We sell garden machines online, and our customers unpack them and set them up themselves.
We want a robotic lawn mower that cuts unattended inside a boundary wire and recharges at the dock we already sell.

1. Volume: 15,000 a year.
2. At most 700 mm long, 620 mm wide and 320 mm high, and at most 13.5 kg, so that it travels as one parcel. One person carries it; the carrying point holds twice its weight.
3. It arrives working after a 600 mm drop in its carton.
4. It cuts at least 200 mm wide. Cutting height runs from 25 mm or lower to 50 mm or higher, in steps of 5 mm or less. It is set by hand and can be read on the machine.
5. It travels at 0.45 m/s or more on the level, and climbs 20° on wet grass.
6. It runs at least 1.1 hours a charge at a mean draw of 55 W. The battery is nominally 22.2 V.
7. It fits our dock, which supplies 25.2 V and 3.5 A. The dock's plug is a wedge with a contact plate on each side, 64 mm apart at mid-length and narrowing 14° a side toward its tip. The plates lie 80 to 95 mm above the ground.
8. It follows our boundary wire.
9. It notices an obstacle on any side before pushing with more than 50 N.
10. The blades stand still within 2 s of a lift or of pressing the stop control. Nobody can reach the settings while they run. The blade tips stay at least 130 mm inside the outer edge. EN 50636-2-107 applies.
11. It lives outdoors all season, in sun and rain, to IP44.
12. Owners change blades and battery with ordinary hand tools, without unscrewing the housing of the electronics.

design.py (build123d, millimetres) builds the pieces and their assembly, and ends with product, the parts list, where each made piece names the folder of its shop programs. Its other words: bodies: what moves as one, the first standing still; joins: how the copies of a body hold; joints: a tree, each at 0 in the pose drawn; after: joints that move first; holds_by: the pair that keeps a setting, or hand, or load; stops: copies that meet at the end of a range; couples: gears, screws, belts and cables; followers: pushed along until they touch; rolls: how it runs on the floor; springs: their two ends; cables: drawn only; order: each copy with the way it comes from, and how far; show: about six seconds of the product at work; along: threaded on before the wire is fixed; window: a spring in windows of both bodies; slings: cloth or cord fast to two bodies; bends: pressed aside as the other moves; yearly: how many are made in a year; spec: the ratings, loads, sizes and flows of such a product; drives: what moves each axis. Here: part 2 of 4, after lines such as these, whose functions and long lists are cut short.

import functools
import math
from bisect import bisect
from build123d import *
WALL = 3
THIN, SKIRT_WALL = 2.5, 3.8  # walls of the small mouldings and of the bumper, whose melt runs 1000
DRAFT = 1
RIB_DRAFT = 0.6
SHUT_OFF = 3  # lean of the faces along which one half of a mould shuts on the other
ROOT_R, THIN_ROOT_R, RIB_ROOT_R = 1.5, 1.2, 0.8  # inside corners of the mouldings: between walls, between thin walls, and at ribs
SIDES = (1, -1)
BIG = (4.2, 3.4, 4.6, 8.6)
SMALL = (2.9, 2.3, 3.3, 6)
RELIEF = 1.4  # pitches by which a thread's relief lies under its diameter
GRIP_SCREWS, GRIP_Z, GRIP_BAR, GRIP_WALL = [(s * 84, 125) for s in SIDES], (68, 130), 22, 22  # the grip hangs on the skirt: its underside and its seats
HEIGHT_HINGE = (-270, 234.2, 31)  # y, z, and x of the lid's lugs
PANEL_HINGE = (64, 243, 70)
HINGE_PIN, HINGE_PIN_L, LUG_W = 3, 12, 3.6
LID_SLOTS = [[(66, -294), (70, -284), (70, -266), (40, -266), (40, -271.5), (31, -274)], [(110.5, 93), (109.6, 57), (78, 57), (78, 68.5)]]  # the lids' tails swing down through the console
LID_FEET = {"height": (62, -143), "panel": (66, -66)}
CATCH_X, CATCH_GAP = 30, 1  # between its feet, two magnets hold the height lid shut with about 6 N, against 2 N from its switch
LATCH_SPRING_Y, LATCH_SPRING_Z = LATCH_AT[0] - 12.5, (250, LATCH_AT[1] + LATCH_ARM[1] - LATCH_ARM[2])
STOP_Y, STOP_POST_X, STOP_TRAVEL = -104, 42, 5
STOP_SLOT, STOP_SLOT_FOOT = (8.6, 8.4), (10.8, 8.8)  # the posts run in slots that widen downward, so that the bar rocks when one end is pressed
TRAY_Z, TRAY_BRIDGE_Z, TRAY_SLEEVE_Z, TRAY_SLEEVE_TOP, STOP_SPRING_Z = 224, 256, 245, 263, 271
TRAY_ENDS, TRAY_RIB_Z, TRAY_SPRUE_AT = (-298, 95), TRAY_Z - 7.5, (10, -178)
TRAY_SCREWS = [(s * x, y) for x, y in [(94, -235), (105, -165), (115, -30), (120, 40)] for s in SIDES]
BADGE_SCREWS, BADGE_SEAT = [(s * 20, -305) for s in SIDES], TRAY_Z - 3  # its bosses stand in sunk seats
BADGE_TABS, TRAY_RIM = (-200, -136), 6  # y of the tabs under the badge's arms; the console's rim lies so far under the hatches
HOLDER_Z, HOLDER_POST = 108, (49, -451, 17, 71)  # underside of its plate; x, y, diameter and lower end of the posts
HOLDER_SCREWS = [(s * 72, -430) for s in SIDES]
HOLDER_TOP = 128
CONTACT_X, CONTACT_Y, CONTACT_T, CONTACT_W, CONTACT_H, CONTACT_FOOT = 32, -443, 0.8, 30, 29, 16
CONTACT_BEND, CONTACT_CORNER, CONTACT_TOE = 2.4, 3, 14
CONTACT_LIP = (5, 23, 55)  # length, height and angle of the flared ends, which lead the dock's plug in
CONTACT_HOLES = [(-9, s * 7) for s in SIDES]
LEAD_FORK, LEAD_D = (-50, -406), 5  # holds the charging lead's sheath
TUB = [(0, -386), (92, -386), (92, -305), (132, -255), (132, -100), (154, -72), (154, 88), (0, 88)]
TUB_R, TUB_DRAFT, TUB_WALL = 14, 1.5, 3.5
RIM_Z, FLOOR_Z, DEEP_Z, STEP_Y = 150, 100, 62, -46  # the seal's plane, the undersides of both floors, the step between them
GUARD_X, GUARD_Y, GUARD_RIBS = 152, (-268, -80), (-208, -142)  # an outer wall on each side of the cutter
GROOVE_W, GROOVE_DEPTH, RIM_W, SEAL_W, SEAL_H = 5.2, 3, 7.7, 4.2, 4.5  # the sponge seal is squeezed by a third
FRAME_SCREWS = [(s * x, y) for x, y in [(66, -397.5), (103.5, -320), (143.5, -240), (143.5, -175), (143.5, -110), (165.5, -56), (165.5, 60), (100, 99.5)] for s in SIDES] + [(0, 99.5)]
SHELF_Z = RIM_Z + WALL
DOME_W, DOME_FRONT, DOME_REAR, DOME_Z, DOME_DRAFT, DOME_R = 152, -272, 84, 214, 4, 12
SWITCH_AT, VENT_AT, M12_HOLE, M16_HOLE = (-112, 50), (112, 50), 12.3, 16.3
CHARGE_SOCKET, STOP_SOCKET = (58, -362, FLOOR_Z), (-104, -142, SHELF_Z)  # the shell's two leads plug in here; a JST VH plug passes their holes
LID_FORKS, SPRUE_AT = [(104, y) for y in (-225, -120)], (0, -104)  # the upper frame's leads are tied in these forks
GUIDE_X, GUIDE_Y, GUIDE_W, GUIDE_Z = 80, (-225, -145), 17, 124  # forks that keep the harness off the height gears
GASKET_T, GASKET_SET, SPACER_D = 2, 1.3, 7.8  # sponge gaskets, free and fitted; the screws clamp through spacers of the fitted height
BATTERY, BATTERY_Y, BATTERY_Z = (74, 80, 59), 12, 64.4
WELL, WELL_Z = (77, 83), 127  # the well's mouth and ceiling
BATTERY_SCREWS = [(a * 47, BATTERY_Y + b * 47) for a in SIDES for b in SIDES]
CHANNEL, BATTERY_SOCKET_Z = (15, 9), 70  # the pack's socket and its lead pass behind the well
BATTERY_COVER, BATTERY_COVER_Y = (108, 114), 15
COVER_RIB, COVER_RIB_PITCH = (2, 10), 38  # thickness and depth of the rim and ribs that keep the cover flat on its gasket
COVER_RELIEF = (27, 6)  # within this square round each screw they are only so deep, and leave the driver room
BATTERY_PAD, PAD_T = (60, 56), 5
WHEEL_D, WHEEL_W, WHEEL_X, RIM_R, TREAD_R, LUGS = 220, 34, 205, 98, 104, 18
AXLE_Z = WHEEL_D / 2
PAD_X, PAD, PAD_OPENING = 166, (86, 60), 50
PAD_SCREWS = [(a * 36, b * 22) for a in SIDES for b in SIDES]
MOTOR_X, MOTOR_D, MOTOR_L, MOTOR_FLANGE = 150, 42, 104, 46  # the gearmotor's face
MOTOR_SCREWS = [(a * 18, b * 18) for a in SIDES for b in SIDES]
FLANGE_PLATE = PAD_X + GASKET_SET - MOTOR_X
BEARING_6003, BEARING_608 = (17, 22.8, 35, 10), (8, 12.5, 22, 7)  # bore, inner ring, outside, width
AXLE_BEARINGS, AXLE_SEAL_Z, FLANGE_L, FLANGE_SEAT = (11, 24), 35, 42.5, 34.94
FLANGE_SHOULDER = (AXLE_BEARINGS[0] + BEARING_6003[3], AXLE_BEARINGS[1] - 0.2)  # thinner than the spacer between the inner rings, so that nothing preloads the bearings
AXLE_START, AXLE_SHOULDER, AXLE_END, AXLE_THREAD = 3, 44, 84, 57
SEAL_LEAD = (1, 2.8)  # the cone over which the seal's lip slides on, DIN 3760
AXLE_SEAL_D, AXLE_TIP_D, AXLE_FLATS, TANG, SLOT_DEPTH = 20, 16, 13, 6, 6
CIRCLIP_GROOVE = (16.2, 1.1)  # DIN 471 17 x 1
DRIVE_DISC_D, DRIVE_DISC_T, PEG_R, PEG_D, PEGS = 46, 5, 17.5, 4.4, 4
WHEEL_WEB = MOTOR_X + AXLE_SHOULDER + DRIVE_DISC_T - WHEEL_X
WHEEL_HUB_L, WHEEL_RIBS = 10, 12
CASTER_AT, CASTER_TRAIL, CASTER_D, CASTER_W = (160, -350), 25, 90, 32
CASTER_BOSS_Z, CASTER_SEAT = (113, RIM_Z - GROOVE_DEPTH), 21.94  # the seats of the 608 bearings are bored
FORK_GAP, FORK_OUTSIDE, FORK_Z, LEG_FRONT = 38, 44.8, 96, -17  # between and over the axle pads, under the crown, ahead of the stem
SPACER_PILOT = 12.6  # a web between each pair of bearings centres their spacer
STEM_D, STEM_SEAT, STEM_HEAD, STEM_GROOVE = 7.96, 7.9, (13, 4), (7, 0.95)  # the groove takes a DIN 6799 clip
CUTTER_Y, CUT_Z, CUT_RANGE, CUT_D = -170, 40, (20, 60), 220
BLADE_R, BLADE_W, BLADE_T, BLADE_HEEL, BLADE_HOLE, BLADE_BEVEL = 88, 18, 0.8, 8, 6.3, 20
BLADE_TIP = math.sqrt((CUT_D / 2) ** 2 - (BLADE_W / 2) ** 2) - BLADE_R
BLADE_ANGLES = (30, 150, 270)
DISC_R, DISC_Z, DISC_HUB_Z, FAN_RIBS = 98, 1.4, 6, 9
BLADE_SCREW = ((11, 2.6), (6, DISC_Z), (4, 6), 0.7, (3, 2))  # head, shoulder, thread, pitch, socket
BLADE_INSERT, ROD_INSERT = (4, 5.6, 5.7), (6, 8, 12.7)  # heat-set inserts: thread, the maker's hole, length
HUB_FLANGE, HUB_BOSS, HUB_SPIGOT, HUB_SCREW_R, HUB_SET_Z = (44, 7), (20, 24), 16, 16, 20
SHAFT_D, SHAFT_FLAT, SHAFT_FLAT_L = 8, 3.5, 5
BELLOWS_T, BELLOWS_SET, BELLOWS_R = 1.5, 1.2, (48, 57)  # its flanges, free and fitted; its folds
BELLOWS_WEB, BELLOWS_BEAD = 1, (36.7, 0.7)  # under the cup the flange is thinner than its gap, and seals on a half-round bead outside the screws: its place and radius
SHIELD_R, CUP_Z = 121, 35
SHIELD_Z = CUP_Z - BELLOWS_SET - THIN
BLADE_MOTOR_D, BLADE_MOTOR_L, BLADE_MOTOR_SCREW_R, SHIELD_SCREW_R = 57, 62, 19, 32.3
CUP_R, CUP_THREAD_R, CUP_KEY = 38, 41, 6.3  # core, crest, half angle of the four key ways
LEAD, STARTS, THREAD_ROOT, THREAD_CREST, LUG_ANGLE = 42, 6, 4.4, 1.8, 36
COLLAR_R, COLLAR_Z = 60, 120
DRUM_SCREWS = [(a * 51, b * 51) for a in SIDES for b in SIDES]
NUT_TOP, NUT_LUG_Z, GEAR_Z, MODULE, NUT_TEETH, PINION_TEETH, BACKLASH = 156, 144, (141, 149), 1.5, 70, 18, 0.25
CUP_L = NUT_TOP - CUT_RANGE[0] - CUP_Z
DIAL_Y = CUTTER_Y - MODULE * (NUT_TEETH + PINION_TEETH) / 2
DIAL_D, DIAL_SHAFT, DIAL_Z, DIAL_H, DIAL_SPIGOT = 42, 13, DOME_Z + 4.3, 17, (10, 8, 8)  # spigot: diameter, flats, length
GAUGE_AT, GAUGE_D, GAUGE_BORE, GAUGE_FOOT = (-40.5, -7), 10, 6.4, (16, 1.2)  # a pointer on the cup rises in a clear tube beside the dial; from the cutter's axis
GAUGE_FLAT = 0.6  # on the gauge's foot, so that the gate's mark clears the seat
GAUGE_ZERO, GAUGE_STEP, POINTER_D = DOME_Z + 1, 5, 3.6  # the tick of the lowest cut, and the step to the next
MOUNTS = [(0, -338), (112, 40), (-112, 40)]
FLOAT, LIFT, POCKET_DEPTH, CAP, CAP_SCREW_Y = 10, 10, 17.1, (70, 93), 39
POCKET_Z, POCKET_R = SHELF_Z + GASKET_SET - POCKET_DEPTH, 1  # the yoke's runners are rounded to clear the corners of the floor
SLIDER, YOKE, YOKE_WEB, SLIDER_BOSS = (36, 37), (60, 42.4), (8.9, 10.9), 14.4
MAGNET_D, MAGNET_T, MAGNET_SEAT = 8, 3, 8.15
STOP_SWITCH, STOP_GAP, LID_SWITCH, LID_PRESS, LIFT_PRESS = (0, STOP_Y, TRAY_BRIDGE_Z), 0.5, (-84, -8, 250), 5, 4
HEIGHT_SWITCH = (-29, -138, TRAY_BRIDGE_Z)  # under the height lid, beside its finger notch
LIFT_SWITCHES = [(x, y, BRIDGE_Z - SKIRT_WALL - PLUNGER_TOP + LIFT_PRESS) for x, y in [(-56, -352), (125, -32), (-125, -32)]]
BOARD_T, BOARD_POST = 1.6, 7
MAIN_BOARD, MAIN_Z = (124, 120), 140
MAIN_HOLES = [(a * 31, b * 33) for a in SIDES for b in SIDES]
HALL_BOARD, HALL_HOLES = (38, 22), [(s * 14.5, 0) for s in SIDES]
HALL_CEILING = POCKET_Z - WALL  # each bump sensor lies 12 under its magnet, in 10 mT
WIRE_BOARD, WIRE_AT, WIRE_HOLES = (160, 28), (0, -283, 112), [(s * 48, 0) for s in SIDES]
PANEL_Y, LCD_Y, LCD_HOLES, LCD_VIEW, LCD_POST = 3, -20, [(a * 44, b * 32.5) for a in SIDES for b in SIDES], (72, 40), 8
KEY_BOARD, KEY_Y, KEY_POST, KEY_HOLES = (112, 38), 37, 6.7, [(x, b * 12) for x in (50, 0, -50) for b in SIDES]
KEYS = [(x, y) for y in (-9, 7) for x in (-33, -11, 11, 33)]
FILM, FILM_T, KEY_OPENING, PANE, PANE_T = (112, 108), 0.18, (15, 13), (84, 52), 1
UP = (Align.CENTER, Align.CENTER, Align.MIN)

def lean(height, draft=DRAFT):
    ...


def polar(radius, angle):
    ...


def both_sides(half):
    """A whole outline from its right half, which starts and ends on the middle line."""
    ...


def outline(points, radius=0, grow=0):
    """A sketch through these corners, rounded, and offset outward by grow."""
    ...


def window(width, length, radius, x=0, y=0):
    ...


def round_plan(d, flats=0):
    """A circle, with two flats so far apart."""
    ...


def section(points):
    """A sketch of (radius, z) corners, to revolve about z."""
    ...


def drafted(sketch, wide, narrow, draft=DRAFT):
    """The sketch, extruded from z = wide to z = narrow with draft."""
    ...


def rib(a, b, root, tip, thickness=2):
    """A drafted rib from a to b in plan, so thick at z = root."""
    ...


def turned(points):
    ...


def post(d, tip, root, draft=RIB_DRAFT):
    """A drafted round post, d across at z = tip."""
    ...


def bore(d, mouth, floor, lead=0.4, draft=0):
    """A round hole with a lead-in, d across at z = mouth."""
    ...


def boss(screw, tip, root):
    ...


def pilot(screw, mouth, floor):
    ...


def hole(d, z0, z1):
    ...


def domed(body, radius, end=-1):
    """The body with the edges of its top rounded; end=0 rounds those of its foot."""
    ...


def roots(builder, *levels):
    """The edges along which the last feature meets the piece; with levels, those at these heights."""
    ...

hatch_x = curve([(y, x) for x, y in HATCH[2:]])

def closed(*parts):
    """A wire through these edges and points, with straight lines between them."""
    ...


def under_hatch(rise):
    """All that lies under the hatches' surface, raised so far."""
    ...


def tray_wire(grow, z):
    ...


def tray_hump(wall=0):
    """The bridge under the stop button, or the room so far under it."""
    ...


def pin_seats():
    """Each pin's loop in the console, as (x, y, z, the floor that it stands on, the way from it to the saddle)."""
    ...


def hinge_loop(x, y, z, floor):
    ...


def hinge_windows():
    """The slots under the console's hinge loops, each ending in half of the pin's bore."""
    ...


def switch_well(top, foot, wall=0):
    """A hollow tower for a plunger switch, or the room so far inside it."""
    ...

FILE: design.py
def make_console():
    """The tray under the hatches: it carries lids, stop button and badge."""
    with BuildPart() as tray:
        add(Solid.make_loft([tray_wire(THIN + 0.6, TRAY_Z - THIN), tray_wire(THIN - 0.2, 285)], ruled=True))
        add(domed(Solid.make_loft([tray_wire(0, TRAY_Z), tray_wire(0.8, 288)], ruled=True), THIN_ROOT_R, 0), mode=Mode.SUBTRACT)
        add(under_hatch(-TRAY_RIM), mode=Mode.INTERSECT)
        add([tray_hump(), Pos(*LID_SWITCH[:2]) * switch_well(LID_SWITCH[2], TRAY_Z - 1)])
        fillet(roots(tray, TRAY_Z), THIN_ROOT_R)
        add([tray_hump(THIN), Pos(*LID_SWITCH[:2]) * switch_well(LID_SWITCH[2], TRAY_Z - THIN, THIN)], mode=Mode.SUBTRACT)
        with BuildSketch(Plane.XY.offset(TRAY_Z - THIN)):  # ears for the screws
            for x, y in TRAY_SCREWS:
                with Locations((x - math.copysign(6, x), y)):
                    SlotCenterToCenter(12, 13)
        extrude(amount=THIN)
        fillet(roots(tray, TRAY_Z).filter_by(lambda edge: abs(edge.center().X) > hatch_x(edge.center().Y) + 1), THIN_ROOT_R)
        with Locations(*BADGE_SCREWS):  # sunk seats for the badge's bosses
            add(post(SMALL[3] + 5, BADGE_SEAT - THIN, TRAY_Z - THIN))
            add(Solid.extrude(Pos(0, 0, TRAY_Z - THIN) * window(SMALL[3] + 6, 13, 3, y=0.5).face(), (0, 0, THIN)))
            add([bore(SMALL[3] + 0.6, TRAY_Z, BADGE_SEAT, draft=DRAFT), hole(SMALL[2], BADGE_SEAT - THIN, TRAY_Z)], mode=Mode.SUBTRACT)
        with Locations(*[(s * STOP_POST_X, STOP_Y) for s in SIDES]):
            add([drafted(window(14.4, 12.8, 5), TRAY_BRIDGE_Z - 1, end, RIB_DRAFT) for end in (TRAY_SLEEVE_Z, TRAY_SLEEVE_TOP)])
            fillet(roots(tray, TRAY_BRIDGE_Z, TRAY_BRIDGE_Z - THIN), THIN_ROOT_R)
            add(Solid.make_loft([Pos(0, 0, z) * window(*size, 4).wire() for size, z in ((STOP_SLOT_FOOT, TRAY_SLEEVE_Z), (STOP_SLOT, TRAY_SLEEVE_TOP))], ruled=True), mode=Mode.SUBTRACT)
        add([rib((s * 15, STOP_Y - 47.6), (s * 15, STOP_Y + 47.6), TRAY_BRIDGE_Z - 1, TRAY_SLEEVE_Z + 1) for s in SIDES])  # these take a blow on the stop bar
        with Locations((CATCH_X, LID_FEET["height"][1])):
            add(post(MAGNET_D + 3.4, TRAY_BRIDGE_Z - MAGNET_T - 1.6, TRAY_BRIDGE_Z - 1))
            add(bore(MAGNET_SEAT, TRAY_BRIDGE_Z, TRAY_BRIDGE_Z - MAGNET_T), mode=Mode.SUBTRACT)
        with Locations((0, LATCH_SPRING_Y)):  # the latch spring's well, which drains
            add(post(10.4, LATCH_SPRING_Z[0] - 2, TRAY_BRIDGE_Z - 1))
            add([bore(6.8, TRAY_BRIDGE_Z, LATCH_SPRING_Z[0], draft=DRAFT), hole(3, LATCH_SPRING_Z[0] - 2, TRAY_BRIDGE_Z)], mode=Mode.SUBTRACT)
        for x, y, z, floor, way in pin_seats():  # a loop over each pin, a saddle under it, and a wall that it is pressed in against
            add([hinge_loop(x, y, z, floor), drafted(window(4.8, 7, 0, x + way * 4.1, y), floor - 1, z - HINGE_PIN / 2 - 0.12, RIB_DRAFT)])
            if floor == TRAY_Z or way < 0:
                add(drafted(window(2, 7, 0, x + way * 7.3, y), floor - 1, z + 2, RIB_DRAFT))
        y, z, _ = PANEL_HINGE  # notches in the rim let the ram reach the panel lid's pins
        add([drafted(window(14, 6, 0, s * (hatch_x(y) + 3), y), z + 10, z - 2.5) for s in SIDES], mode=Mode.SUBTRACT)
        y, _, x = HEIGHT_HINGE  # ribs under the floor take the open lid's leverage
        add([rib((s * (x + aside), y - ahead), (s * (x + aside), y + length), TRAY_Z - 1, TRAY_RIB_Z) for s in SIDES for aside, ahead, length in ((-6.2, 2.8, 3.5), (5.5, 1.6, 64))])
        add(rib((6 - x, y - 2.2), (x - 6, y - 2.2), TRAY_Z - 1, TRAY_Z - 7))
        add(Pos(*TRAY_SPRUE_AT) * post(5, TRAY_RIB_Z, TRAY_Z - 1, 3))  # what is left of the sprue
        add(hinge_windows(), mode=Mode.SUBTRACT)
        with BuildSketch(Plane.XY.offset(TRAY_Z - THIN)):
            for at, d in (((0, DIAL_Y), DIAL_D + 2), ((GAUGE_AT[0], CUTTER_Y + GAUGE_AT[1]), GAUGE_D)):  # room for the float, along and across at once
                with Locations(at):
                    RectangleRounded(d + 2 * FLOAT + 4, d + 2 * FLOAT + 4, d / 2 + 2)
            with Locations((0, PANEL_Y)):
                RectangleRounded(124, 106, 10)
            for slot in LID_SLOTS:
                add(outline(slot[::-1] + [(-x, y) for x, y in slot]))
            with Locations(*TRAY_SCREWS):
                Circle(BIG[2] / 2)
        extrude(amount=THIN + THIN_ROOT_R, mode=Mode.SUBTRACT)
        add([Pos(*at) * hole(M12_HOLE, -THIN, 0) for at in (STOP_SWITCH, LID_SWITCH, HEIGHT_SWITCH)], mode=Mode.SUBTRACT)
    return tray.part


def contact_place(side):
    """The two contacts stand closer toward the rear."""
    return Location((side * CONTACT_X, CONTACT_Y, HOLDER_Z), (0, 0, 90 - side * (90 - CONTACT_TOE)))


def contact_screws():
    """Each contact's rear screw, then its front one."""
    return [(contact_place(s) * Pos(x, s * y)).position for s in SIDES for x, y in CONTACT_HOLES]


def make_contact_holder():
    """A plate behind the nose port, with two posts that guide the dock's plug between the contacts."""
    x, y, d, low = HOLDER_POST
    top = HOLDER_Z + WALL
    with BuildPart() as holder:
        extrude(Pos(0, 0, HOLDER_Z) * window(170, 46, 12, y=-440), amount=WALL)
        with Locations(*[(s * x, y) for s in SIDES]):
            add(turned([(0, low), (d / 2 - 3, low), (d / 2 - 0.6, low + 2.4), (d / 2, top - 1), (0, top - 1)]))
            add(turned([(0, low + THIN), (d / 2 - 4, low + THIN), (d / 2 - 3.1, low + 3.4), (d / 2 - THIN, top), (0, top)]), mode=Mode.SUBTRACT)
        fork_x, fork_y = LEAD_FORK  # a tab with a fork, in which the lead is tied
        extrude(Pos(0, 0, HOLDER_Z) * window(14, 24, 3, fork_x, fork_y - 6), amount=WALL)
        add([rib((fork_x - 5, fork_y + b), (fork_x + 5, fork_y + b), top - 1, HOLDER_Z - 8, 2.2) for b in (LEAD_D / 2 + 1.2, -LEAD_D / 2 - 1.2)])
        for s in SIDES:  # cheeks behind the contacts
            add(contact_place(s) * rib((2.4, -9), (2.4, 9), WALL - 1, 4 - CONTACT_H, 2.6))
        with Locations(*HOLDER_SCREWS):  # sunk seats for its screws
            add(post(14.4, HOLDER_TOP, top - 1, DRAFT))
            add([post(9.6, HOLDER_TOP - WALL, HOLDER_Z, DRAFT), hole(BIG[2], HOLDER_Z, HOLDER_TOP)], mode=Mode.SUBTRACT)
        with Locations(*[(p.X, p.Y) for p in contact_screws()]):
            add(boss(SMALL, HOLDER_Z + 10, top - 1))
            add(pilot(SMALL, HOLDER_Z, HOLDER_Z + 10), mode=Mode.SUBTRACT)
    return holder.part


def make_contact():
    """An angle of strip: its foot lies under z = 0 toward -x, its blade hangs down at x = 0 and flares at both ends."""
    t, r, (length, height, angle) = CONTACT_T, CONTACT_BEND, CONTACT_LIP
    with BuildPart() as contact:
        with BuildSketch(Plane.XZ) as side:
            Polygon((-CONTACT_FOOT, 0), (-CONTACT_FOOT, -t), (0, -t), (0, -CONTACT_H), (t, -CONTACT_H), (t, 0), align=None)
            fillet(side.vertices().sort_by_distance((t, 0))[0], r + t)
            fillet(side.vertices().sort_by_distance((0, -t))[0], r)
        extrude(amount=CONTACT_W / 2, both=True)
        fillet(contact.edges().filter_by(Axis.Z).group_by(Axis.X)[0], CONTACT_CORNER)
        with BuildSketch(Plane.XY.offset(-CONTACT_H)):
            with BuildLine():
                bend = JernArc((t, CONTACT_W / 2), (0, 1), r, -angle)
                PolarLine(bend @ 1, length, 90 - angle)
                offset(amount=t, side=Side.LEFT)
            make_face()
            mirror(about=Plane.XZ)
        extrude(amount=height, dir=(0, 0, 1))
        fillet(contact.edges().filter_by(Plane.XY).filter_by(lambda edge: edge.center().X > length and edge.length < 2 * t), CONTACT_CORNER)
        with Locations(*CONTACT_HOLES):
            add(hole(SMALL[2], -2, 1), mode=Mode.SUBTRACT)
    return contact.part


# ---------------------------------------------------------------- the frames


def tub_plan(grow=0):
    return outline([p for p in both_sides(TUB) if p[0]], TUB_R, grow)


def tub_body(wall=0):
    """The tub with its two floors, or the room so far inside it."""
    step = [(-500, 0), (STEP_Y + wall + lean(FLOOR_Z, TUB_DRAFT), 0), (STEP_Y + wall, FLOOR_Z + wall), (-500, FLOOR_Z + wall)]
    with BuildPart() as tub:
        add(drafted(tub_plan(-wall), RIM_Z, DEEP_Z + wall, TUB_DRAFT))
        extrude(Plane.YZ * outline(step), amount=200, both=True, mode=Mode.SUBTRACT)
        fillet(tub.edges().filter_by(Axis.X).filter_by_position(Axis.Z, FLOOR_Z - 1, FLOOR_Z + 5).sort_by(Axis.Y)[-1], ROOT_R + wall)
        floors = tub.faces().filter_by(lambda face: face.normal_at().Z < -0.1 or face.normal_at().Y < -0.99 and face.center().Z < FLOOR_Z)
        sides = tub.faces() - floors
        fillet([edge for edge in floors.edges() if edge in sides.edges()] + [tub.edges().group_by(Axis.Z)[0].sort_by(Axis.Y)[0]], ROOT_R + TUB_WALL - wall)
    return tub.part


def collar_body(wall=0):
    """The hollow under the floor in which the bellows folds, grown by wall."""
    r, foot = COLLAR_R + wall, FLOOR_Z + (1 if wall else -1)
    return Pos(0, CUTTER_Y) * turned([(0, foot), (r + lean(COLLAR_Z - foot), foot), (r, COLLAR_Z), (0, COLLAR_Z)])


def well_body(wall=0):
    """The battery's well, open from below, grown by wall."""
    return domed(drafted(window(WELL[0] + 2 * wall, WELL[1] + 2 * wall, 3 + wall, y=BATTERY_Y), DEEP_Z + wall / 2, WELL_Z + wall), THIN_ROOT_R + wall)


def channel_body():
    """The way for the pack's socket and lead, from below into the tub; over its shroud it leans more, since the mould's halves shut there."""
    low, top = lean(FLOOR_Z - DEEP_Z), WELL_Z + WALL
    insets = ((DEEP_Z, 0), (FLOOR_Z, low), (top, low + lean(top - FLOOR_Z, SHUT_OFF)))
    return Solid.make_loft([Pos(0, 0, z) * window(CHANNEL[0] - 2 * less, 2 * (CHANNEL[1] - less), 2, y=BATTERY_Y + WELL[1] / 2).wire() for z, less in insets], ruled=True)


def axle_plane(side, x=0):
    """A wheel drive's plane: z outward along the axle, y up."""
    return Plane((side * x, 0, AXLE_Z), x_dir=(0, side, 0), z_dir=(side, 0, 0))


def pad_opening(side):
    return axle_plane(side) * drafted(window(PAD_OPENING + 0.4, PAD_OPENING + 0.4, 4), PAD_X, MOTOR_X - 2, RIB_DRAFT)


def pad_frame():
    """The seat of a wheel drive: a sealing frame that stands out from the tub's side."""
    return drafted(window(PAD_OPENING + 8, PAD_OPENING + 8, 7.8), TUB[-2][0] - TUB_WALL, PAD_X)


def pad_bosses():
    """The four bosses round that frame, each tied to it by a rib."""
    root = TUB[-2][0] - TUB_WALL
    with BuildPart() as pad:
        with Locations(*PAD_SCREWS):
            add(boss(BIG, PAD_X, root))
        add([rib((math.copysign(27, x), y), (math.copysign(33, x), y), root, PAD_X, 2.2) for x, y in PAD_SCREWS])
    return pad.part


def outrigger(side, wall=0):
    """The arm that carries a caster, open below, or the room in it."""
    x, y = CASTER_AT
    corners = [(side * a, b) for a, b in [(70, y - 23), (x + 19, y - 19), (x + 19, y + 19), (70, y + 23)][::side]]
    low, high = CASTER_BOSS_Z
    return domed(drafted(outline(corners, 14, 0.6 - wall), low + 8, high - wall), ROOT_R) if wall else drafted(outline(corners, 14, 0.8), high, low + 8)


def guard(side):
    """An outer wall beside the cutter, under a shelf that runs out from the tub's rim."""
    ledge = RIM_Z - GROOVE_DEPTH
    with BuildPart() as wall:
        add(drafted(window(GUARD_X - 118, GUARD_Y[1] - GUARD_Y[0] + 1, 0, side * (GUARD_X + 122) / 2, sum(GUARD_Y) / 2), ledge, ledge - WALL))
        add(rib((side * GUARD_X, GUARD_Y[0]), (side * GUARD_X, GUARD_Y[1] - 6), ledge - 1, DEEP_Z, 3.8))
        fillet(roots(wall).sort_by_distance((0, sum(GUARD_Y) / 2, ledge))[0], ROOT_R)
        add([rib((side * 120, y), (side * (GUARD_X + 0.4), y), ledge - 1, FLOOR_Z + 4, 2.6) for y in GUARD_RIBS])
    return wall.part


def caster_bore(seat, draft):
    """Seats for two 608 bearings, with a shoulder and the spacer's pilot between them."""
    (low, high), w, lead = CASTER_BOSS_Z, BEARING_608[3], 0.4 + (CASTER_SEAT - seat) / 2
    middle = (low + high) / 2
    halves = [bore(seat, end, end + s * w, lead, draft) + bore(19.4, end + s * w, middle - s * 1.5, 0.1, RIB_DRAFT) for end, s in ((low, 1), (high, -1))]
    return halves[0] + bore(SPACER_PILOT, middle + 1.5, middle - 1.5, 0.8) + halves[1]


def make_lower_frame(seat=CASTER_SEAT, draft=0):
    inner, deep, ledge = FLOOR_Z + TUB_WALL, DEEP_Z + TUB_WALL, RIM_Z - GROOVE_DEPTH
    casters = [(s * CASTER_AT[0], CASTER_AT[1]) for s in SIDES]
    with BuildPart() as tub:
        add(tub_body())
        extrude(Pos(0, 0, ledge - WALL) * tub_plan(RIM_W), amount=WALL + GROOVE_DEPTH, dir=(0, 0, 1))
        fillet(roots(tub, ledge - WALL), ROOT_R)
        add([axle_plane(s) * pad_frame() for s in SIDES])
        fillet(roots(tub), ROOT_R)
    with BuildPart() as frame:
        add([outrigger(s) for s in SIDES])
        add([outrigger(s, WALL) for s in SIDES], mode=Mode.SUBTRACT)
        for x, y in casters:
            way = math.copysign(1, x)
            add([rib((x, y), end, ledge - 1, CASTER_BOSS_Z[0] + 8, 2.4) for end in ((way * 88, y + 12), (way * 88, y - 12), (x, y + 18), (x, y - 18), (x + way * 17.5, y))])
            add(Pos(x, y) * post(27, CASTER_BOSS_Z[0], ledge, 0.5))
        add([guard(s) for s in SIDES])
        add(tub.part)
        add([axle_plane(s) * pad_bosses() for s in SIDES])
        with Locations(*FRAME_SCREWS):
            add([boss(BIG, RIM_Z - 13, ledge), hole(BIG[3] + 0.6, ledge - 1, RIM_Z)])
        extrude(Pos(0, 0, ledge) * (tub_plan(GROOVE_W) - tub_plan(0.01)), amount=GROOVE_DEPTH, dir=(0, 0, 1), mode=Mode.SUBTRACT)
        add(tub_body(TUB_WALL), mode=Mode.SUBTRACT)
        # what stands on the floors
        add([collar_body(WALL), well_body(THIN), drafted(window(CHANNEL[0] + 2 * THIN, CHANNEL[1] + THIN, 2, y=BATTERY_Y + (WELL[1] + CHANNEL[1] + THIN) / 2), deep - 1, FLOOR_Z)])
        fillet(roots(frame, inner, deep), ROOT_R)
        with Locations(*[(GUIDE_X, y) for y in GUIDE_Y]):
            add(rib((-GUIDE_W / 2, 0), (GUIDE_W / 2, 0), inner - 1, GUIDE_Z))
            add([rib((s * GUIDE_W / 2, -4), (s * GUIDE_W / 2, 4), inner - 1, ledge - 1, 2.6) for s in SIDES])
        for x, y in DRUM_SCREWS:
            add([Pos(x, CUTTER_Y + y) * boss(BIG, COLLAR_Z + BELLOWS_SET, inner - 1), rib((x * 0.86, CUTTER_Y + y * 0.86), (x * 0.95, CUTTER_Y + y * 0.95), inner - 1, COLLAR_Z - 2)])
        add([rib((s * 62, CUTTER_Y), (s * 128.5, CUTTER_Y), inner - 1, inner + 9) for s in SIDES])
        add([rib((-w, y), (w, y), inner - 1, inner + 6) for y, w in ((-260, 124), (-310, 88), (-85, 140))])
        add([rib((s * 40, y), (s * 150, y), deep - 1, deep + 12) for s in SIDES for y in (-14, 26)])
        with Locations(*[(x, BATTERY_Y + y) for x, y in MAIN_HOLES]):
            add(boss(SMALL, MAIN_Z, WELL_Z + 1))
        with Locations(*[(WIRE_AT[0] + x, WIRE_AT[1] + y) for x, y in WIRE_HOLES]):
            add(boss(SMALL, WIRE_AT[2], inner - 1))
        with Locations(*BATTERY_SCREWS):
            add(boss(BIG, DEEP_Z + 13.5, deep - 1))
        # openings and holes
        add([collar_body(), well_body(), channel_body(), *[pad_opening(s) for s in SIDES]], mode=Mode.SUBTRACT)
        add([Pos(x, y) * caster_bore(seat, draft) for x, y in casters], mode=Mode.SUBTRACT)
        holes = [Pos(x, y) * pilot(BIG, RIM_Z, RIM_Z - 13) for x, y in FRAME_SCREWS]
        holes += [Pos(x, y) * pilot(BIG, DEEP_Z, DEEP_Z + 11.3) for x, y in BATTERY_SCREWS]
        holes += [Pos(x, CUTTER_Y + y) * pilot(BIG, COLLAR_Z + BELLOWS_SET, inner) for x, y in DRUM_SCREWS]
        holes += [Pos(x, BATTERY_Y + y) * pilot(SMALL, MAIN_Z, WELL_Z + THIN) for x, y in MAIN_HOLES]
        holes += [Pos(WIRE_AT[0] + x, WIRE_AT[1] + y) * pilot(SMALL, WIRE_AT[2], inner - 0.5) for x, y in WIRE_HOLES]
        holes += [axle_plane(s) * (Pos(x, y) * pilot(BIG, PAD_X, TUB[-2][0] + 0.5)) for s in SIDES for x, y in PAD_SCREWS]
        holes += [Pos(*SWITCH_AT) * (hole(20, DEEP_Z, deep) + hole(28, DEEP_Z + THIN, deep + 1)), Pos(*VENT_AT) * hole(M12_HOLE, DEEP_Z, deep), Pos(*CHARGE_SOCKET) * hole(M16_HOLE, 0, TUB_WALL)]
        add(holes, mode=Mode.SUBTRACT)
    return frame.part


def make_frame_seal():
    with BuildPart() as seal:
        extrude(tub_plan((GROOVE_W + SEAL_W) / 2) - tub_plan((GROOVE_W - SEAL_W) / 2), amount=SEAL_H, dir=(0, 0, 1))
        chamfer(seal.edges().group_by(Axis.Z)[-1], 0.9)
    return seal.part


def dome_body(wall=0):
    """The upper frame's dome, or the room so far inside it."""
    with BuildPart() as dome:
        add(drafted(window(DOME_W - 2 * wall, DOME_REAR - DOME_FRONT - 2 * wall, 26 - wall, y=(DOME_FRONT + DOME_REAR) / 2), RIM_Z, DOME_Z - wall, DOME_DRAFT))
        fillet(dome.edges().group_by(Axis.Z)[-1], DOME_R - wall)
    return dome.part


def pocket_body(wall=0):
    """A shell mount's pocket, grown by wall: the yoke meets its ends after the float."""
    top = lean(SHELF_Z - POCKET_Z - YOKE_WEB[0]) + wall
    return domed(drafted(window(YOKE[0] + 0.7 + 2 * top, YOKE[1] + 2 * FLOAT + 0.1 + 2 * top, 1.4 + wall), SHELF_Z, POCKET_Z - wall), POCKET_R + wall, 0)


def hall_place(x, y):
    """A Hall board hangs under a mount's pocket with its parts downward."""
    return Pos(x, y, HALL_CEILING - BOARD_POST) * Rot(0, 180, 0)


def make_upper_frame():
    ceiling = DOME_Z - WALL
    posts = [((hall_place(*mount) * Pos(x, y)).position, HALL_CEILING) for mount in MOUNTS for x, y in HALL_HOLES]
    posts += [(Vector(x, LCD_Y + y, ceiling - LCD_POST), ceiling) for x, y in LCD_HOLES] + [(Vector(x, KEY_Y + y, ceiling - KEY_POST), ceiling) for x, y in KEY_HOLES]
    cap_screws = [(x, y + s * CAP_SCREW_Y) for x, y in MOUNTS for s in SIDES]
    with BuildPart() as frame:
        with BuildSketch(Plane.XY.offset(RIM_Z)):
            add(tub_plan(RIM_W))
            with Locations(*FRAME_SCREWS):
                Circle(5.2)
                Circle(BIG[2] / 2, mode=Mode.SUBTRACT)
        extrude(amount=WALL, dir=(0, 0, 1))
        extrude(Pos(0, 0, RIM_Z) * (tub_plan(-TUB_WALL - 0.4) - tub_plan(-TUB_WALL - 2.4)) - Pos(0, 0, RIM_Z) * window(400, 200, 0, y=90) - Pos(0, 0, RIM_Z) * window(100, 60, 0, y=-386), amount=WALL, dir=(0, 0, -1))  # a lip locates it in the tub
        add([dome_body(), *[Pos(*mount) * pocket_body(WALL) for mount in MOUNTS], *[Pos(x, y) * switch_well(z, SHELF_Z - 1) for x, y, z in LIFT_SWITCHES]])
        fillet(roots(frame, RIM_Z, SHELF_Z), ROOT_R)
        add([rib((s * 70, y), (s * 128, y), SHELF_Z - 1, SHELF_Z + 7) for s in SIDES for y in (-240, -175, -110, -56)])
        add(dome_body(WALL), mode=Mode.SUBTRACT)
        for x, y, z in LIFT_SWITCHES:
            add([Pos(x, y) * switch_well(z, RIM_Z, THIN), Pos(x, y) * hole(M12_HOLE, z - THIN, z)], mode=Mode.SUBTRACT)
        add([rib((x + a, y - 4), (x + a, y + 4), RIM_Z + 1, RIM_Z - 12) for x, y in LID_FORKS for a in (4.5, -4.5)])
        add(Pos(*SPRUE_AT) * post(6, DIAL_Z - 0.3, DOME_Z - 1, 3))  # what is left of the sprue
        with Locations(*cap_screws):
            add(boss(BIG, SHELF_Z - 13.5, RIM_Z + 1))
        add([rib((x, y + s * (CAP_SCREW_Y - 6)), (x, y + s * (CAP_SCREW_Y - 3)), RIM_Z + 1, SHELF_Z - 13.5, 4.6) for x, y in MOUNTS for s in SIDES])  # these tie the bosses to the pockets
        add([Pos(p.X, p.Y) * boss(SMALL, p.Z, top + 1) for p, top in posts])
        with Locations((0, DIAL_Y)):  # the dial's bush, with a seat for its O-ring
            add(turned([(0, DOME_Z - 9), (9.4, DOME_Z - 9), (9.6, ceiling), (11.2, ceiling), (11.2, DOME_Z + 1), (11, DIAL_Z - 0.3), (0, DIAL_Z - 0.3)]))
            add([bore(DIAL_SHAFT + 0.55, DOME_Z - 9, DIAL_Z, 0.8, RIB_DRAFT), bore(DIAL_SHAFT + 3.2, DIAL_Z - 0.3, DIAL_Z - 2.9)], mode=Mode.SUBTRACT)
        with Locations(*MOUNTS):
            add(pocket_body(), mode=Mode.SUBTRACT)
        add([Pos(x, y) * pilot(BIG, SHELF_Z, SHELF_Z - 11.3) for x, y in cap_screws] + [Pos(p.X, p.Y) * pilot(SMALL, p.Z, p.Z + 8.5) for p, _ in posts], mode=Mode.SUBTRACT)
        with BuildSketch(Plane.XY.offset(ceiling)):
            with Locations((0, LCD_Y)):
                RectangleRounded(*LCD_VIEW, 2)
            with Locations(*[(x, KEY_Y + y) for x, y in KEYS]):
                RectangleRounded(*KEY_OPENING, 4)
        extrude(amount=WALL, mode=Mode.SUBTRACT)
        add(Pos(*STOP_SOCKET) * hole(M16_HOLE, -WALL, 0), mode=Mode.SUBTRACT)
        with Locations((GAUGE_AT[0], CUTTER_Y + GAUGE_AT[1])):  # the height gauge's seat, and a lead-in for its pointer
            add([bore(GAUGE_FOOT[0] + 0.2, DOME_Z, DOME_Z - GAUGE_FOOT[1], 0.3), bore(GAUGE_BORE, ceiling, DOME_Z, 1)], mode=Mode.SUBTRACT)
        extrude(Pos(0, LCD_Y, DOME_Z) * window(PANE[0] + 0.6, PANE[1] + 0.6, 3.3), amount=-PANE_T, mode=Mode.SUBTRACT)
    return frame.part


def make_height_gauge():
    """A clear, shut tube with a ring for every 5 mm of the cutting height; every second ring is wider."""
    (foot_d, foot_t), r, span = GAUGE_FOOT, GAUGE_D / 2, CUT_RANGE[1] - CUT_RANGE[0]
    top = GAUGE_ZERO + span + 0.8
    ticks = []
    for k in range(span // GAUGE_STEP + 1):
        z, half = GAUGE_ZERO + k * GAUGE_STEP, 0.4 if k % 2 else 0.7
        ticks += [(r, z - half), (r - half / 2, z), (r, z + half)]
    with BuildPart() as gauge:
        inside = [(0, top), (GAUGE_BORE / 2 - lean(span, RIB_DRAFT), top), (GAUGE_BORE / 2, DOME_Z - foot_t)]
        revolve(section([*inside, (foot_d / 2, DOME_Z - foot_t), (foot_d / 2, DOME_Z), (r, DOME_Z), *ticks, (r, top + 0.6), (r - 1, top + 1.6), (0, top + 1.6)]), Axis.Z)
        split(bisect_by=Plane.XZ.offset(GAUGE_FLAT - foot_d / 2))
    return gauge.part


def make_display_pane():
    with BuildPart() as pane:
        extrude(window(*PANE, 3), amount=PANE_T)
    return pane.part


def make_key_film():
    with BuildPart() as film:
        extrude(window(*FILM, 8) - window(*LCD_VIEW, 2, y=LCD_Y - PANEL_Y), amount=FILM_T)
    return film.part


def make_grip():
    """A ribbed bar on two hollow legs, inside the skirt's tail: a hand that lifts it lifts the shell, and so stops the blades."""
    (low, seat), (x, y) = GRIP_Z, GRIP_SCREWS[0]
    with BuildPart() as grip:
        extrude(Pos(0, 0, low) * window(2 * x + GRIP_BAR, GRIP_BAR, GRIP_BAR / 2 - 1, y=y), amount=WALL)
        fillet(grip.edges().group_by(Axis.Z)[0], 1.8)
        add([rib((-x, y + s * 5.4), (x, y + s * 5.4), low + WALL - 1, low + GRIP_WALL, 2.8) for s in SIDES] + [Pos(*at) * post(14.4, seat, low + WALL - 1, DRAFT) for at in GRIP_SCREWS])
        fillet(roots(grip, low + WALL), ROOT_R)
        with Locations(*GRIP_SCREWS):
            add([post(9.6, seat - WALL, low, DRAFT), hole(BIG[2], low, seat)], mode=Mode.SUBTRACT)
        add([Pos(s * (x - 14), y) * hole(4, low, low + WALL) for s in SIDES], mode=Mode.SUBTRACT)  # drains
    return grip.part


def battery_holes():
    return [(x, y - BATTERY_COVER_Y) for x, y in BATTERY_SCREWS]


def battery_opening():
    """Of the gasket, round well and channel: width, length, corner radius, x and y."""
    return WELL[0], WELL[1] + CHANNEL[1], 3, 0, BATTERY_Y + CHANNEL[1] / 2 - BATTERY_COVER_Y


def make_battery_cover():
    (width, length), well, t, tip = BATTERY_COVER, BATTERY_Y - BATTERY_COVER_Y, COVER_RIB[0], -WALL - COVER_RIB[1]
    with BuildPart() as cover:
        extrude(window(*BATTERY_COVER, 7), amount=-WALL)
        extrude(window(WELL[0] - 0.8, WELL[1] - 0.8, 3, y=well) - window(WELL[0] - 4.8, WELL[1] - 4.8, 1, y=well), amount=WALL)  # a lip locates it in the well
        add(drafted(window(width, length, 7), -WALL, tip, RIB_DRAFT))
        add(drafted(window(width - 2 * t, length - 2 * t, 7 - t), -WALL, tip, -RIB_DRAFT), mode=Mode.SUBTRACT)
        x, y = (width - t) / 2, (length - t) / 2
        add([rib(a, b, 1 - WALL, tip, t) for k in (-COVER_RIB_PITCH, 0, COVER_RIB_PITCH) for a, b in (((k, -y), (k, y)), ((-x, well + k), (x, well + k)))])
        with Locations(*battery_holes()):
            add(hole(SPACER_D, 0, GASKET_SET))
            add(hole(BIG[2], -WALL, GASKET_SET), mode=Mode.SUBTRACT)
            add(drafted(window(COVER_RELIEF[0], COVER_RELIEF[0], 0), tip, -WALL - COVER_RELIEF[1]), mode=Mode.SUBTRACT)
    return cover.part


def gasket(size, opening, screws):
    with BuildPart() as sheet:
        with BuildSketch():
            RectangleRounded(*size, 7)
            add(window(*opening), mode=Mode.SUBTRACT)
            with Locations(*screws):
                Circle(SPACER_D / 2 + 0.2, mode=Mode.SUBTRACT)
        extrude(amount=GASKET_T)
    return sheet.part


def make_battery_gasket():
    return gasket(BATTERY_COVER, battery_opening(), battery_holes())


def make_battery_pad():
    with BuildPart() as pad:
        extrude(window(*BATTERY_PAD, 4), amount=PAD_T)
    return pad.part


# ---------------------------------------------------------------- the wheel drives


def make_motor_gasket():
    return gasket(PAD, (PAD_OPENING + 0.4, PAD_OPENING + 0.4, 4), PAD_SCREWS)

def make_motor_flange(seat=FLANGE_SEAT, draft=0):
    """Carries the axle's two 6003 bearings and its seal; the gearmotor is screwed to its inner end, at z = 0."""
    plate, lead = FLANGE_PLATE, 0.7 + (FLANGE_SEAT - seat) / 2
    with BuildPart() as flange:
        extrude(Pos(0, 0, plate) * window(*PAD, 7), amount=WALL)
        with Locations(*PAD_SCREWS):
            add(hole(SPACER_D, plate - GASKET_SET, plate))
            add(hole(BIG[2], plate - GASKET_SET, plate + WALL), mode=Mode.SUBTRACT)
        extrude(Pos(0, 0, plate) * (window(PAD_OPENING, PAD_OPENING, 4) - window(PAD_OPENING - 4, PAD_OPENING - 4, 2)), amount=-WALL)  # pilot
        add(turned([(0, 0), (20.3, 0), (20.5, plate + 1), (20.2, FLANGE_L), (0, FLANGE_L)]))
        fillet(roots(flange, plate, plate + WALL), ROOT_R)
        with Locations(*MOTOR_SCREWS):
            add(boss(SMALL, 0, plate + 1))
        add([rib((x * 0.75, y * 0.75), (x * 0.92, y * 0.92), plate + 1, 0, 2.2) for x, y in MOTOR_SCREWS])
        add([rib(polar(19, a), polar(32, a), plate + 1, plate + 12, 2.2) for a in range(0, 360, 60)])
        add([bore(seat, 0, FLANGE_SHOULDER[0], lead, draft), hole(32, 0, FLANGE_L), bore(seat, FLANGE_L, FLANGE_SHOULDER[1], lead, draft)], mode=Mode.SUBTRACT)
        with Locations(*MOTOR_SCREWS):
            add(pilot(SMALL, 0, plate - 1), mode=Mode.SUBTRACT)
    return flange.part


def axle_profile():
    """Half of the axle's outline, as (radius, z), from its inner end."""
    seat, land, tip, groove = BEARING_6003[0] / 2 + 0.005, AXLE_SEAL_D / 2, AXLE_TIP_D / 2, CIRCLIP_GROOVE[0] / 2
    clip, shoulder = AXLE_BEARINGS[0], AXLE_BEARINGS[1] + BEARING_6003[3]
    return [
        (seat - 0.8, AXLE_START), (seat, AXLE_START + 0.8), (seat, clip - CIRCLIP_GROOVE[1]), (groove, clip - CIRCLIP_GROOVE[1]), (groove, clip), (seat, clip),
        (seat, shoulder), (land, shoulder), (land, AXLE_SHOULDER - SEAL_LEAD[1]), (land - SEAL_LEAD[0], AXLE_SHOULDER), (tip, AXLE_SHOULDER),
        (tip, AXLE_THREAD - 4), (tip - 1.4, AXLE_THREAD - 4), (tip - 1.4, AXLE_THREAD), (tip, AXLE_THREAD), (tip, AXLE_END - 1.4), (tip - 1.4, AXLE_END),
    ]


def make_axle():
    with BuildPart() as axle:
        revolve(section([(0, AXLE_START), *axle_profile(), (0, AXLE_END)]), Axis.Z)
        with Locations(*[(0, s * (AXLE_FLATS / 2 + 2), AXLE_SHOULDER) for s in SIDES]):  # flats for the drive disc
            Box(AXLE_TIP_D + 8, 4, AXLE_END, align=UP, mode=Mode.SUBTRACT)
        with Locations((0, 0, AXLE_START)):  # slot for the gearmotor's tang
            Box(AXLE_SEAL_D, TANG, SLOT_DEPTH, align=UP, mode=Mode.SUBTRACT)
    return axle.part


def drive_disc_holes():
    with BuildSketch() as holes:
        Circle(AXLE_TIP_D / 2 + 0.08)
        Rectangle(AXLE_SEAL_D, AXLE_FLATS + 0.16, mode=Mode.INTERSECT)
        with PolarLocations(PEG_R, PEGS):
            Circle(PEG_D / 2 + 0.15)
    return holes.sketch


def make_drive_disc():
    with BuildPart() as disc:
        with BuildSketch():
            Circle(DRIVE_DISC_D / 2)
            add(drive_disc_holes(), mode=Mode.SUBTRACT)
        extrude(amount=DRIVE_DISC_T)
    return disc.part


def wheel_rim():
    """The rim's outer face, as (radius, z), with the flange that keys the tread."""
    half, web = WHEEL_W / 2, WHEEL_WEB
    return [(RIM_R - lean(web + half), -half), (RIM_R, web), (RIM_R + 2, web), (RIM_R + 2, web + 3.5), (RIM_R, web + 3.5), (RIM_R - lean(half - web - 3.5), half)]


def make_wheel():
    half, web, hub = WHEEL_W / 2, WHEEL_WEB, WHEEL_WEB + WHEEL_HUB_L
    with BuildPart() as wheel:
        outer_side = [(RIM_R - 3.2, half), (RIM_R - 3.6, web + 4.5), (RIM_R - 4.6, web + 3.5), (12.8, web + 3.5), (12, web + 4.3), (11.9, hub), (0, hub)]
        revolve(section([(0, web), (RIM_R - 4.6, web), (RIM_R - 3.6, web - 1), (RIM_R - 3.4, -half), *wheel_rim(), *outer_side]), Axis.Z)
        add([rib(polar(11, a), polar(RIM_R - 2, a), web + 1, hub, 2.4) for a in range(15, 360, 360 // WHEEL_RIBS)])
        revolve(section([(54, web + 1), (56.6, web + 1), (56.4, hub), (54.2, hub)]), Axis.Z)
        with PolarLocations(PEG_R, PEGS):
            add(turned([(0, web - 4), (PEG_D / 2 - 0.6, web - 4), (PEG_D / 2 - 0.05, web - 3.2), (PEG_D / 2, web + 1), (0, web + 1)]))
        add(bore(AXLE_TIP_D + 0.25, web, hub, 0.8, -0.5), mode=Mode.SUBTRACT)
    return wheel.part


def make_tread():
    """Moulded over the rim: a band with two staggered rows of lugs."""
    half = WHEEL_W / 2
    with BuildPart() as tread:
        revolve(section([*wheel_rim(), (TREAD_R - 2, half), (TREAD_R - 0.3, half - 1.6), (TREAD_R, 0), (TREAD_R - 0.3, 1.6 - half), (TREAD_R - 2, -half)]), Axis.Z)
        lug = outline([(TREAD_R - 3, -4.4), (WHEEL_D / 2, -2.4), (WHEEL_D / 2, 2.4), (TREAD_R - 3, 4.4)]) - round_plan(2 * RIM_R + 4.8)
        for s in SIDES:
            with PolarLocations(0, LUGS, start_angle=-90 + (1 - s) * 90 / LUGS):
                add(drafted(lug, 0, s * (half - 2)))
    return tread.part


# ---------------------------------------------------------------- the casters


def fork_leg(side):
    """The plane of a leg's inner face, which leans for draft: z outward, y up."""
    return Plane((side * (FORK_GAP / 2 + 0.04), 0, CASTER_D / 2), x_dir=(0, side, 0), z_dir=(side, 0, lean(1, 0.5)))


def leg_lead():
    """The wedge that is cut off a leg's tip, so that the wheel's bearings slide in."""
    return extrude(Plane.YZ * outline([(-8, 0), (-20, 3), (-20, 0)]), amount=50, both=True, mode=Mode.PRIVATE)


def leg_body(side):
    """A leg of the fork with a rib round its edge, on its outer face."""
    top = FORK_Z + 3.5 - CASTER_D / 2
    corners = [(side * y, z) for y, z in [(LEG_FRONT, top), (LEG_FRONT, top - 12), (CASTER_TRAIL - 11, -12), (CASTER_TRAIL + 15, -12), (31, top)][::side]]
    with BuildPart() as leg:
        add(drafted(outline(corners, 3.5), 0, 6))
        add([drafted(outline(corners, 3.5, -2.6), 6, WALL), leg_lead()], mode=Mode.SUBTRACT)
    return leg.part


def caster_axle():
    """On a caster's axle, in the middle of its wheel, with z along it."""
    return Location((0, CASTER_TRAIL, CASTER_D / 2), (0, 90, 0))


def make_caster_fork(seat_d=STEM_SEAT, draft=0):
    top, seat = FORK_Z + 3.4, CASTER_BOSS_Z[0]
    with BuildPart() as fork:
        add(drafted(window(FORK_GAP + 2, 40, 0, y=7), FORK_Z, top))
        add(drafted(window(12, 8, 1.5, y=LEG_FRONT + 4), FORK_Z, top))  # a tab for the gate, clear of the bearing's seat
        add([fork_leg(s) * leg_body(s) for s in SIDES])
        with Locations(caster_axle()):
            add([hole(16, s * (FORK_GAP / 2 + 1), s * FORK_OUTSIDE / 2) for s in SIDES])
            add(hole(8.2, -FORK_GAP, FORK_GAP), mode=Mode.SUBTRACT)
        add(turned([(0, top - 1), (7.2, top - 1), (7, seat - 2.5), (6, seat - 1.5), (6, seat), (0, seat)]))
        add([rib(polar(6, a), polar(r, a), top - 1, top + 8, 2.2) for a, r in ((0, 17), (90, 25), (180, 17), (270, 12))])
        add(post(19.5, FORK_Z - 3, FORK_Z + 1))
        with BuildSketch(Plane.XY.offset(FORK_Z)):  # takes the stem's hexagon
            RegularPolygon(STEM_HEAD[0] / 2 + 0.1, 6, major_radius=False)
        extrude(amount=-3, mode=Mode.SUBTRACT)
        add(bore(seat_d, FORK_Z, seat, 0.4 + (STEM_SEAT - seat_d) / 2, draft), mode=Mode.SUBTRACT)
    return fork.part


def stem_length():
    return CASTER_BOSS_Z[1] + 4 - FORK_Z


def make_caster_stem():
    """The head's bearing face is z = 0."""
    r, end, groove = STEM_D / 2, stem_length(), CASTER_BOSS_Z[1] + 0.1 - FORK_Z
    with BuildPart() as stem:
        revolve(section([(0, 0), (r, 0), (r, groove), (STEM_GROOVE[0] / 2, groove), (STEM_GROOVE[0] / 2, groove + STEM_GROOVE[1]), (r, groove + STEM_GROOVE[1]), (r, end - 0.6), (r - 0.6, end), (0, end)]), Axis.Z)
        with BuildSketch():
            RegularPolygon(STEM_HEAD[0] / 2, 6, major_radius=False)
        extrude(amount=-STEM_HEAD[1])
    return stem.part


def make_caster_wheel(seat=CASTER_SEAT, draft=0):
    r, half, w, lead = CASTER_D / 2, CASTER_W / 2, BEARING_608[3], 0.4 + (CASTER_SEAT - seat) / 2
    with BuildPart() as wheel:
        with BuildSketch(Plane.XZ):
            with BuildLine():
                ThreePointArc((r - 1.2, 2 - half), (r, 0), (r - 1.2, half - 2))
                side = [(r - 2.4, half), (r - 4.1, half), (r - 4.3, 2.5), (r - 5.3, 1.5), (14.7, 1.5), (13.7, 2.5), (13.5, half), (0, half)]
                Polyline((r - 1.2, half - 2), *side, *[(a, -z) for a, z in side[::-1]], (r - 1.2, 2 - half))
            make_face()
        revolve(axis=Axis.Z)
        add([rib(polar(13, a), polar(r - 3, a), 0, s * (half - 4)) for a in range(0, 360, 60) for s in SIDES])
        add([part for s in SIDES for part in (bore(seat, s * half, s * (half - w), lead, draft), bore(19.6, s * (half - w), s * 1.5, 0.1, 0.6), bore(SPACER_PILOT, s * 1.5, 0, 0.6))], mode=Mode.SUBTRACT)
    return wheel.part


# ---------------------------------------------------------------- the cutter


def make_blade():
    """Its pivot is the origin; both long edges cut."""
    run = BLADE_T / math.tan(math.radians(BLADE_BEVEL))
    with BuildPart() as blade:
        with BuildSketch(Plane.YZ.offset(-BLADE_HEEL)):
            Polygon((-BLADE_W / 2, 0), (BLADE_W / 2, 0), (BLADE_W / 2 - run, BLADE_T), (run - BLADE_W / 2, BLADE_T), align=None)
        extrude(amount=BLADE_HEEL + BLADE_TIP)
        add(hole(BLADE_HOLE, -1, 2), mode=Mode.SUBTRACT)
    return blade.part


def shoulder_screw(head, shoulder, thread, pitch, socket):
    """A headed screw on its shoulder's end at z = 0, head up; head, shoulder and thread are (diameter, length), socket (across flats, depth)."""
    top, neck, r = shoulder[1] + head[1], (thread[0] - RELIEF * pitch) / 2, thread[0] / 2
    with BuildPart() as screw:
        shank = [(0, -thread[1]), (r - 0.6 * pitch, -thread[1]), (r, 0.6 * pitch - thread[1]), (r, -pitch), (neck, -pitch), (neck, 0), (shoulder[0] / 2, 0)]
        revolve(section([*shank, (shoulder[0] / 2, shoulder[1]), (head[0] / 2, shoulder[1]), (head[0] / 2, top - 0.8), (head[0] / 2 - 0.8, top), (0, top)]), Axis.Z)
        with BuildSketch(Plane.XY.offset(top)):
            RegularPolygon(socket[0] / 2, 6, major_radius=False)
        extrude(amount=-socket[1], mode=Mode.SUBTRACT)
    return screw.part


def make_blade_screw():
    return shoulder_screw(*BLADE_SCREW)


def disc_line(rise=0):
    return [(0, DISC_HUB_Z + rise), (30, DISC_HUB_Z + rise), (68, DISC_Z + rise), (DISC_R, DISC_Z + rise)]


def make_blade_disc():
    with BuildPart() as disc:
        revolve(section([*disc_line(), *disc_line(WALL)[::-1]]), Axis.Z)
        add([rib(polar(34, a), polar(DISC_R - 2, a), DISC_Z, DISC_Z + 11, 2.2) for a in range(10, 360, 360 // FAN_RIBS)])  # they draw the grass up
        revolve(section([*disc_line(), (DISC_R, -5), (0, -5)]), Axis.Z, mode=Mode.SUBTRACT)
        with Locations(*[polar(BLADE_R, a) for a in BLADE_ANGLES]):
            add(post(12, DISC_Z + 8, DISC_Z + 1))
            add(bore(BLADE_INSERT[1], DISC_Z, DISC_Z + 8, 0.1), mode=Mode.SUBTRACT)
        add([Pos(*polar(HUB_SCREW_R, a + 60)) * hole(4.5, 0, 12) for a in BLADE_ANGLES] + [hole(HUB_SPIGOT + 0.2, 0, 12)], mode=Mode.SUBTRACT)
    return disc.part


def hub_profile():
    face = DISC_HUB_Z + WALL
    top, spigot, flange, boss_r = face + HUB_FLANGE[1], HUB_SPIGOT / 2, HUB_FLANGE[0] / 2, HUB_BOSS[0] / 2
    return [(spigot - 0.5, DISC_HUB_Z), (spigot, DISC_HUB_Z + 0.5), (spigot, face), (flange - 0.5, face), (flange, face + 0.5), (flange, top - 0.5), (flange - 0.5, top), (boss_r, top), (boss_r, HUB_BOSS[1] - 0.5), (boss_r - 0.5, HUB_BOSS[1])]


def make_disc_hub():
    with BuildPart() as hub:
        revolve(section([(SHAFT_D / 2, DISC_HUB_Z), *hub_profile(), (SHAFT_D / 2 + 0.5, HUB_BOSS[1]), (SHAFT_D / 2, HUB_BOSS[1] - 0.5)]), Axis.Z)
        add([Pos(*polar(HUB_SCREW_R, a + 60)) * hole(4, 0, HUB_BOSS[1]) for a in BLADE_ANGLES], mode=Mode.SUBTRACT)  # M4
        add(Location((0, 0, HUB_SET_Z), (0, 90, 0)) * hole(4, 0, HUB_BOSS[0]), mode=Mode.SUBTRACT)  # M4 set screw
    return hub.part


def shield_line(wall=0):
    """The shield's underside, or a line so far outside it."""
    return [(0, SHIELD_Z + wall), (92 + 0.4 * wall, SHIELD_Z + wall), (SHIELD_R - 8 + 0.9 * wall, 12 + 0.4 * wall), (SHIELD_R - 5.5 + wall, 2 + wall * 0.9)]


def make_shield():
    top, inside, outside = SHIELD_Z + THIN, shield_line(), shield_line(THIN)
    with BuildPart() as shield:
        with BuildSketch(Plane.XZ) as wall:
            add(outline([*inside, (SHIELD_R, 2), (SHIELD_R, 2 + 0.9 * THIN), *outside[::-1]]))
            for corners, radius in ((inside[1:3], THIN), (outside[1:3], 2 * THIN), (outside[3:], THIN_ROOT_R)):
                fillet([wall.vertices().sort_by_distance(corner)[0] for corner in corners], radius)
        revolve(axis=Axis.Z)
        add([rib(polar(68, a), polar(89, a), top - 1, FLOOR_Z - CUT_RANGE[1]) for a in range(15, 360, 30)])  # these meet the floor at the top of the range
        fillet(roots(shield), RIB_ROOT_R)
        with PolarLocations(SHIELD_SCREW_R, 4):  # the screws clamp through these, beside the bellows' flange
            add(hole(SMALL[3], top, CUP_Z))
            add(hole(SMALL[2], 0, CUP_Z), mode=Mode.SUBTRACT)
        add(hole(50, 0, CUP_Z), mode=Mode.SUBTRACT)
    return shield.part


def bellows_line(wall=0):
    """The bellows' inside between its flanges, at the middle height, or a line so far outside it."""
    low, high = SHIELD_Z + THIN + BELLOWS_T, COLLAR_Z - CUT_Z
    return [(BELLOWS_R[k % 2] + 1.5 * wall, low + 1.5 + (high - low - 4) * k / 6) for k in range(7)]


def make_bellows():
    low, high, t = SHIELD_Z + THIN, COLLAR_Z - CUT_Z, BELLOWS_T
    inside, outside, web = bellows_line(), bellows_line(1.3), low + BELLOWS_WEB
    with BuildPart() as bellows:
        with BuildSketch(Plane.XZ) as wall:
            add(outline([(26, web), (CUP_R + 1, web), (CUP_R + 2, low + t), (inside[0][0], low + t), *inside, (inside[-1][0], high + t), (COLLAR_R + 4, high + t), (COLLAR_R + 4, high), (outside[-1][0], high), *outside[::-1], (outside[0][0], low), (26, low)]))
            for fold in inside[1:-1] + outside[1:-1]:
                fillet(wall.vertices().sort_by_distance(fold)[0], 1)
            with Locations((BELLOWS_BEAD[0], web)):
                Circle(BELLOWS_BEAD[1])
        revolve(axis=Axis.Z)
        add([Pos(*polar(SHIELD_SCREW_R, a)) * hole(SMALL[3] + 0.4, 0, CUP_Z + 1) for a in range(0, 360, 90)], mode=Mode.SUBTRACT)
    return bellows.part


def helical(corners, start, sweep_angle, z):
    """A section of (radius, height) swept along the cup's lead; it starts at that angle, at height z."""
    path = Edge.make_helix(LEAD, LEAD * sweep_angle / 360, CUP_R)
    return Location((0, 0, z), (0, 0, start)) * Solid.sweep(section(corners).face(), path, is_frenet=True)


def thread_width(radius):
    return THREAD_ROOT + (THREAD_CREST - THREAD_ROOT) * (radius - CUP_R) / (CUP_THREAD_R - CUP_R)


def make_motor_cup():
    """Carries the blade motor; six thread starts run round it, broken by four key ways."""
    top, pitch, span = CUP_Z + CUP_L, LEAD / STARTS, 90 - 2 * CUP_KEY
    ridge = [(r, s * thread_width(r) / 2) for r, s in ((CUP_R - 0.6, -1), (CUP_THREAD_R, -1), (CUP_THREAD_R, 1), (CUP_R - 0.6, 1))]
    first = helical(ridge, 0, span, 0)
    threads = []
    for angle in (CUP_KEY + 90 * k for k in range(4)):
        lowest = (NUT_LUG_Z - CUT_Z + pitch / 2 + LEAD * angle / 360) % pitch
        threads += [Location((0, 0, z), (0, 0, angle)) * first for z in (lowest + pitch * k for k in range(30)) if CUP_Z + 14 < z < top - 3.6 - LEAD * span / 360]
    with BuildPart() as cup:
        inside = [(CUP_R - 2.6, top + WALL), (CUP_R - 2.6 - lean(CUP_L, 0.5), CUP_Z + WALL), (0, CUP_Z + WALL)]
        revolve(section([(0, CUP_Z - 7), (13.9, CUP_Z - 7), (14, CUP_Z), (CUP_R - 0.03, CUP_Z), (CUP_R, top), (CUP_R + 6, top), (CUP_R + 6, top + WALL), *inside]), Axis.Z)
        circles = cup.edges().filter_by(GeomType.CIRCLE)
        fillet([circles.sort_by_distance((r, 0, z))[0] for r, z in (inside[1], (CUP_R, top))], ROOT_R)
        add(threads)
        add(Pos(*GAUGE_AT) * post(POINTER_D, GAUGE_ZERO - CUT_RANGE[0], top + 1, 0.5))  # the height gauge's pointer
        with PolarLocations(SHIELD_SCREW_R, 4):
            add(boss(SMALL, CUP_Z + 12.5, CUP_Z + 1))
            add(pilot(SMALL, CUP_Z, CUP_Z + 10.3), mode=Mode.SUBTRACT)
        add([bore(21.94, CUP_Z - 7, CUP_Z + WALL, 0.6), *[Pos(*polar(BLADE_MOTOR_SCREW_R, a)) * hole(4.5, CUP_Z, CUP_Z + WALL) for a in range(45, 360, 90)]], mode=Mode.SUBTRACT)
    return cup.part


def gear_plan(teeth):
    """Involute teeth at 20 degrees, one of them on +x."""
    pitch_r, angle = MODULE * teeth / 2, math.radians(20)
    base, root, tip = pitch_r * math.cos(angle), pitch_r - 1.25 * MODULE, pitch_r + MODULE

    def half(r):
        roll = math.acos(min(base / r, 1))
        return math.degrees((math.pi * MODULE - BACKLASH) / 4 / pitch_r + math.tan(angle) - angle - math.tan(roll) + roll)

    start = max(base, root)
    radii = (start, (start + tip) / 2, tip)
    edges = []
    for at in (360 * k / teeth for k in range(teeth)):
        flanks = [Edge.make_three_point_arc(*[polar(r, at + s * half(r)) for r in radii[::-s]]) for s in (-1, 1)]
        edges += [polar(root, at - half(start)), *flanks, polar(root, at + half(start))] if root < base else flanks
    return Face(closed(*edges))


def nut_lugs(corners):
    return [helical(corners, a - LUG_ANGLE / 2, LUG_ANGLE, NUT_LUG_Z - LEAD * LUG_ANGLE / 720) for a in range(0, 360, 360 // STARTS)]
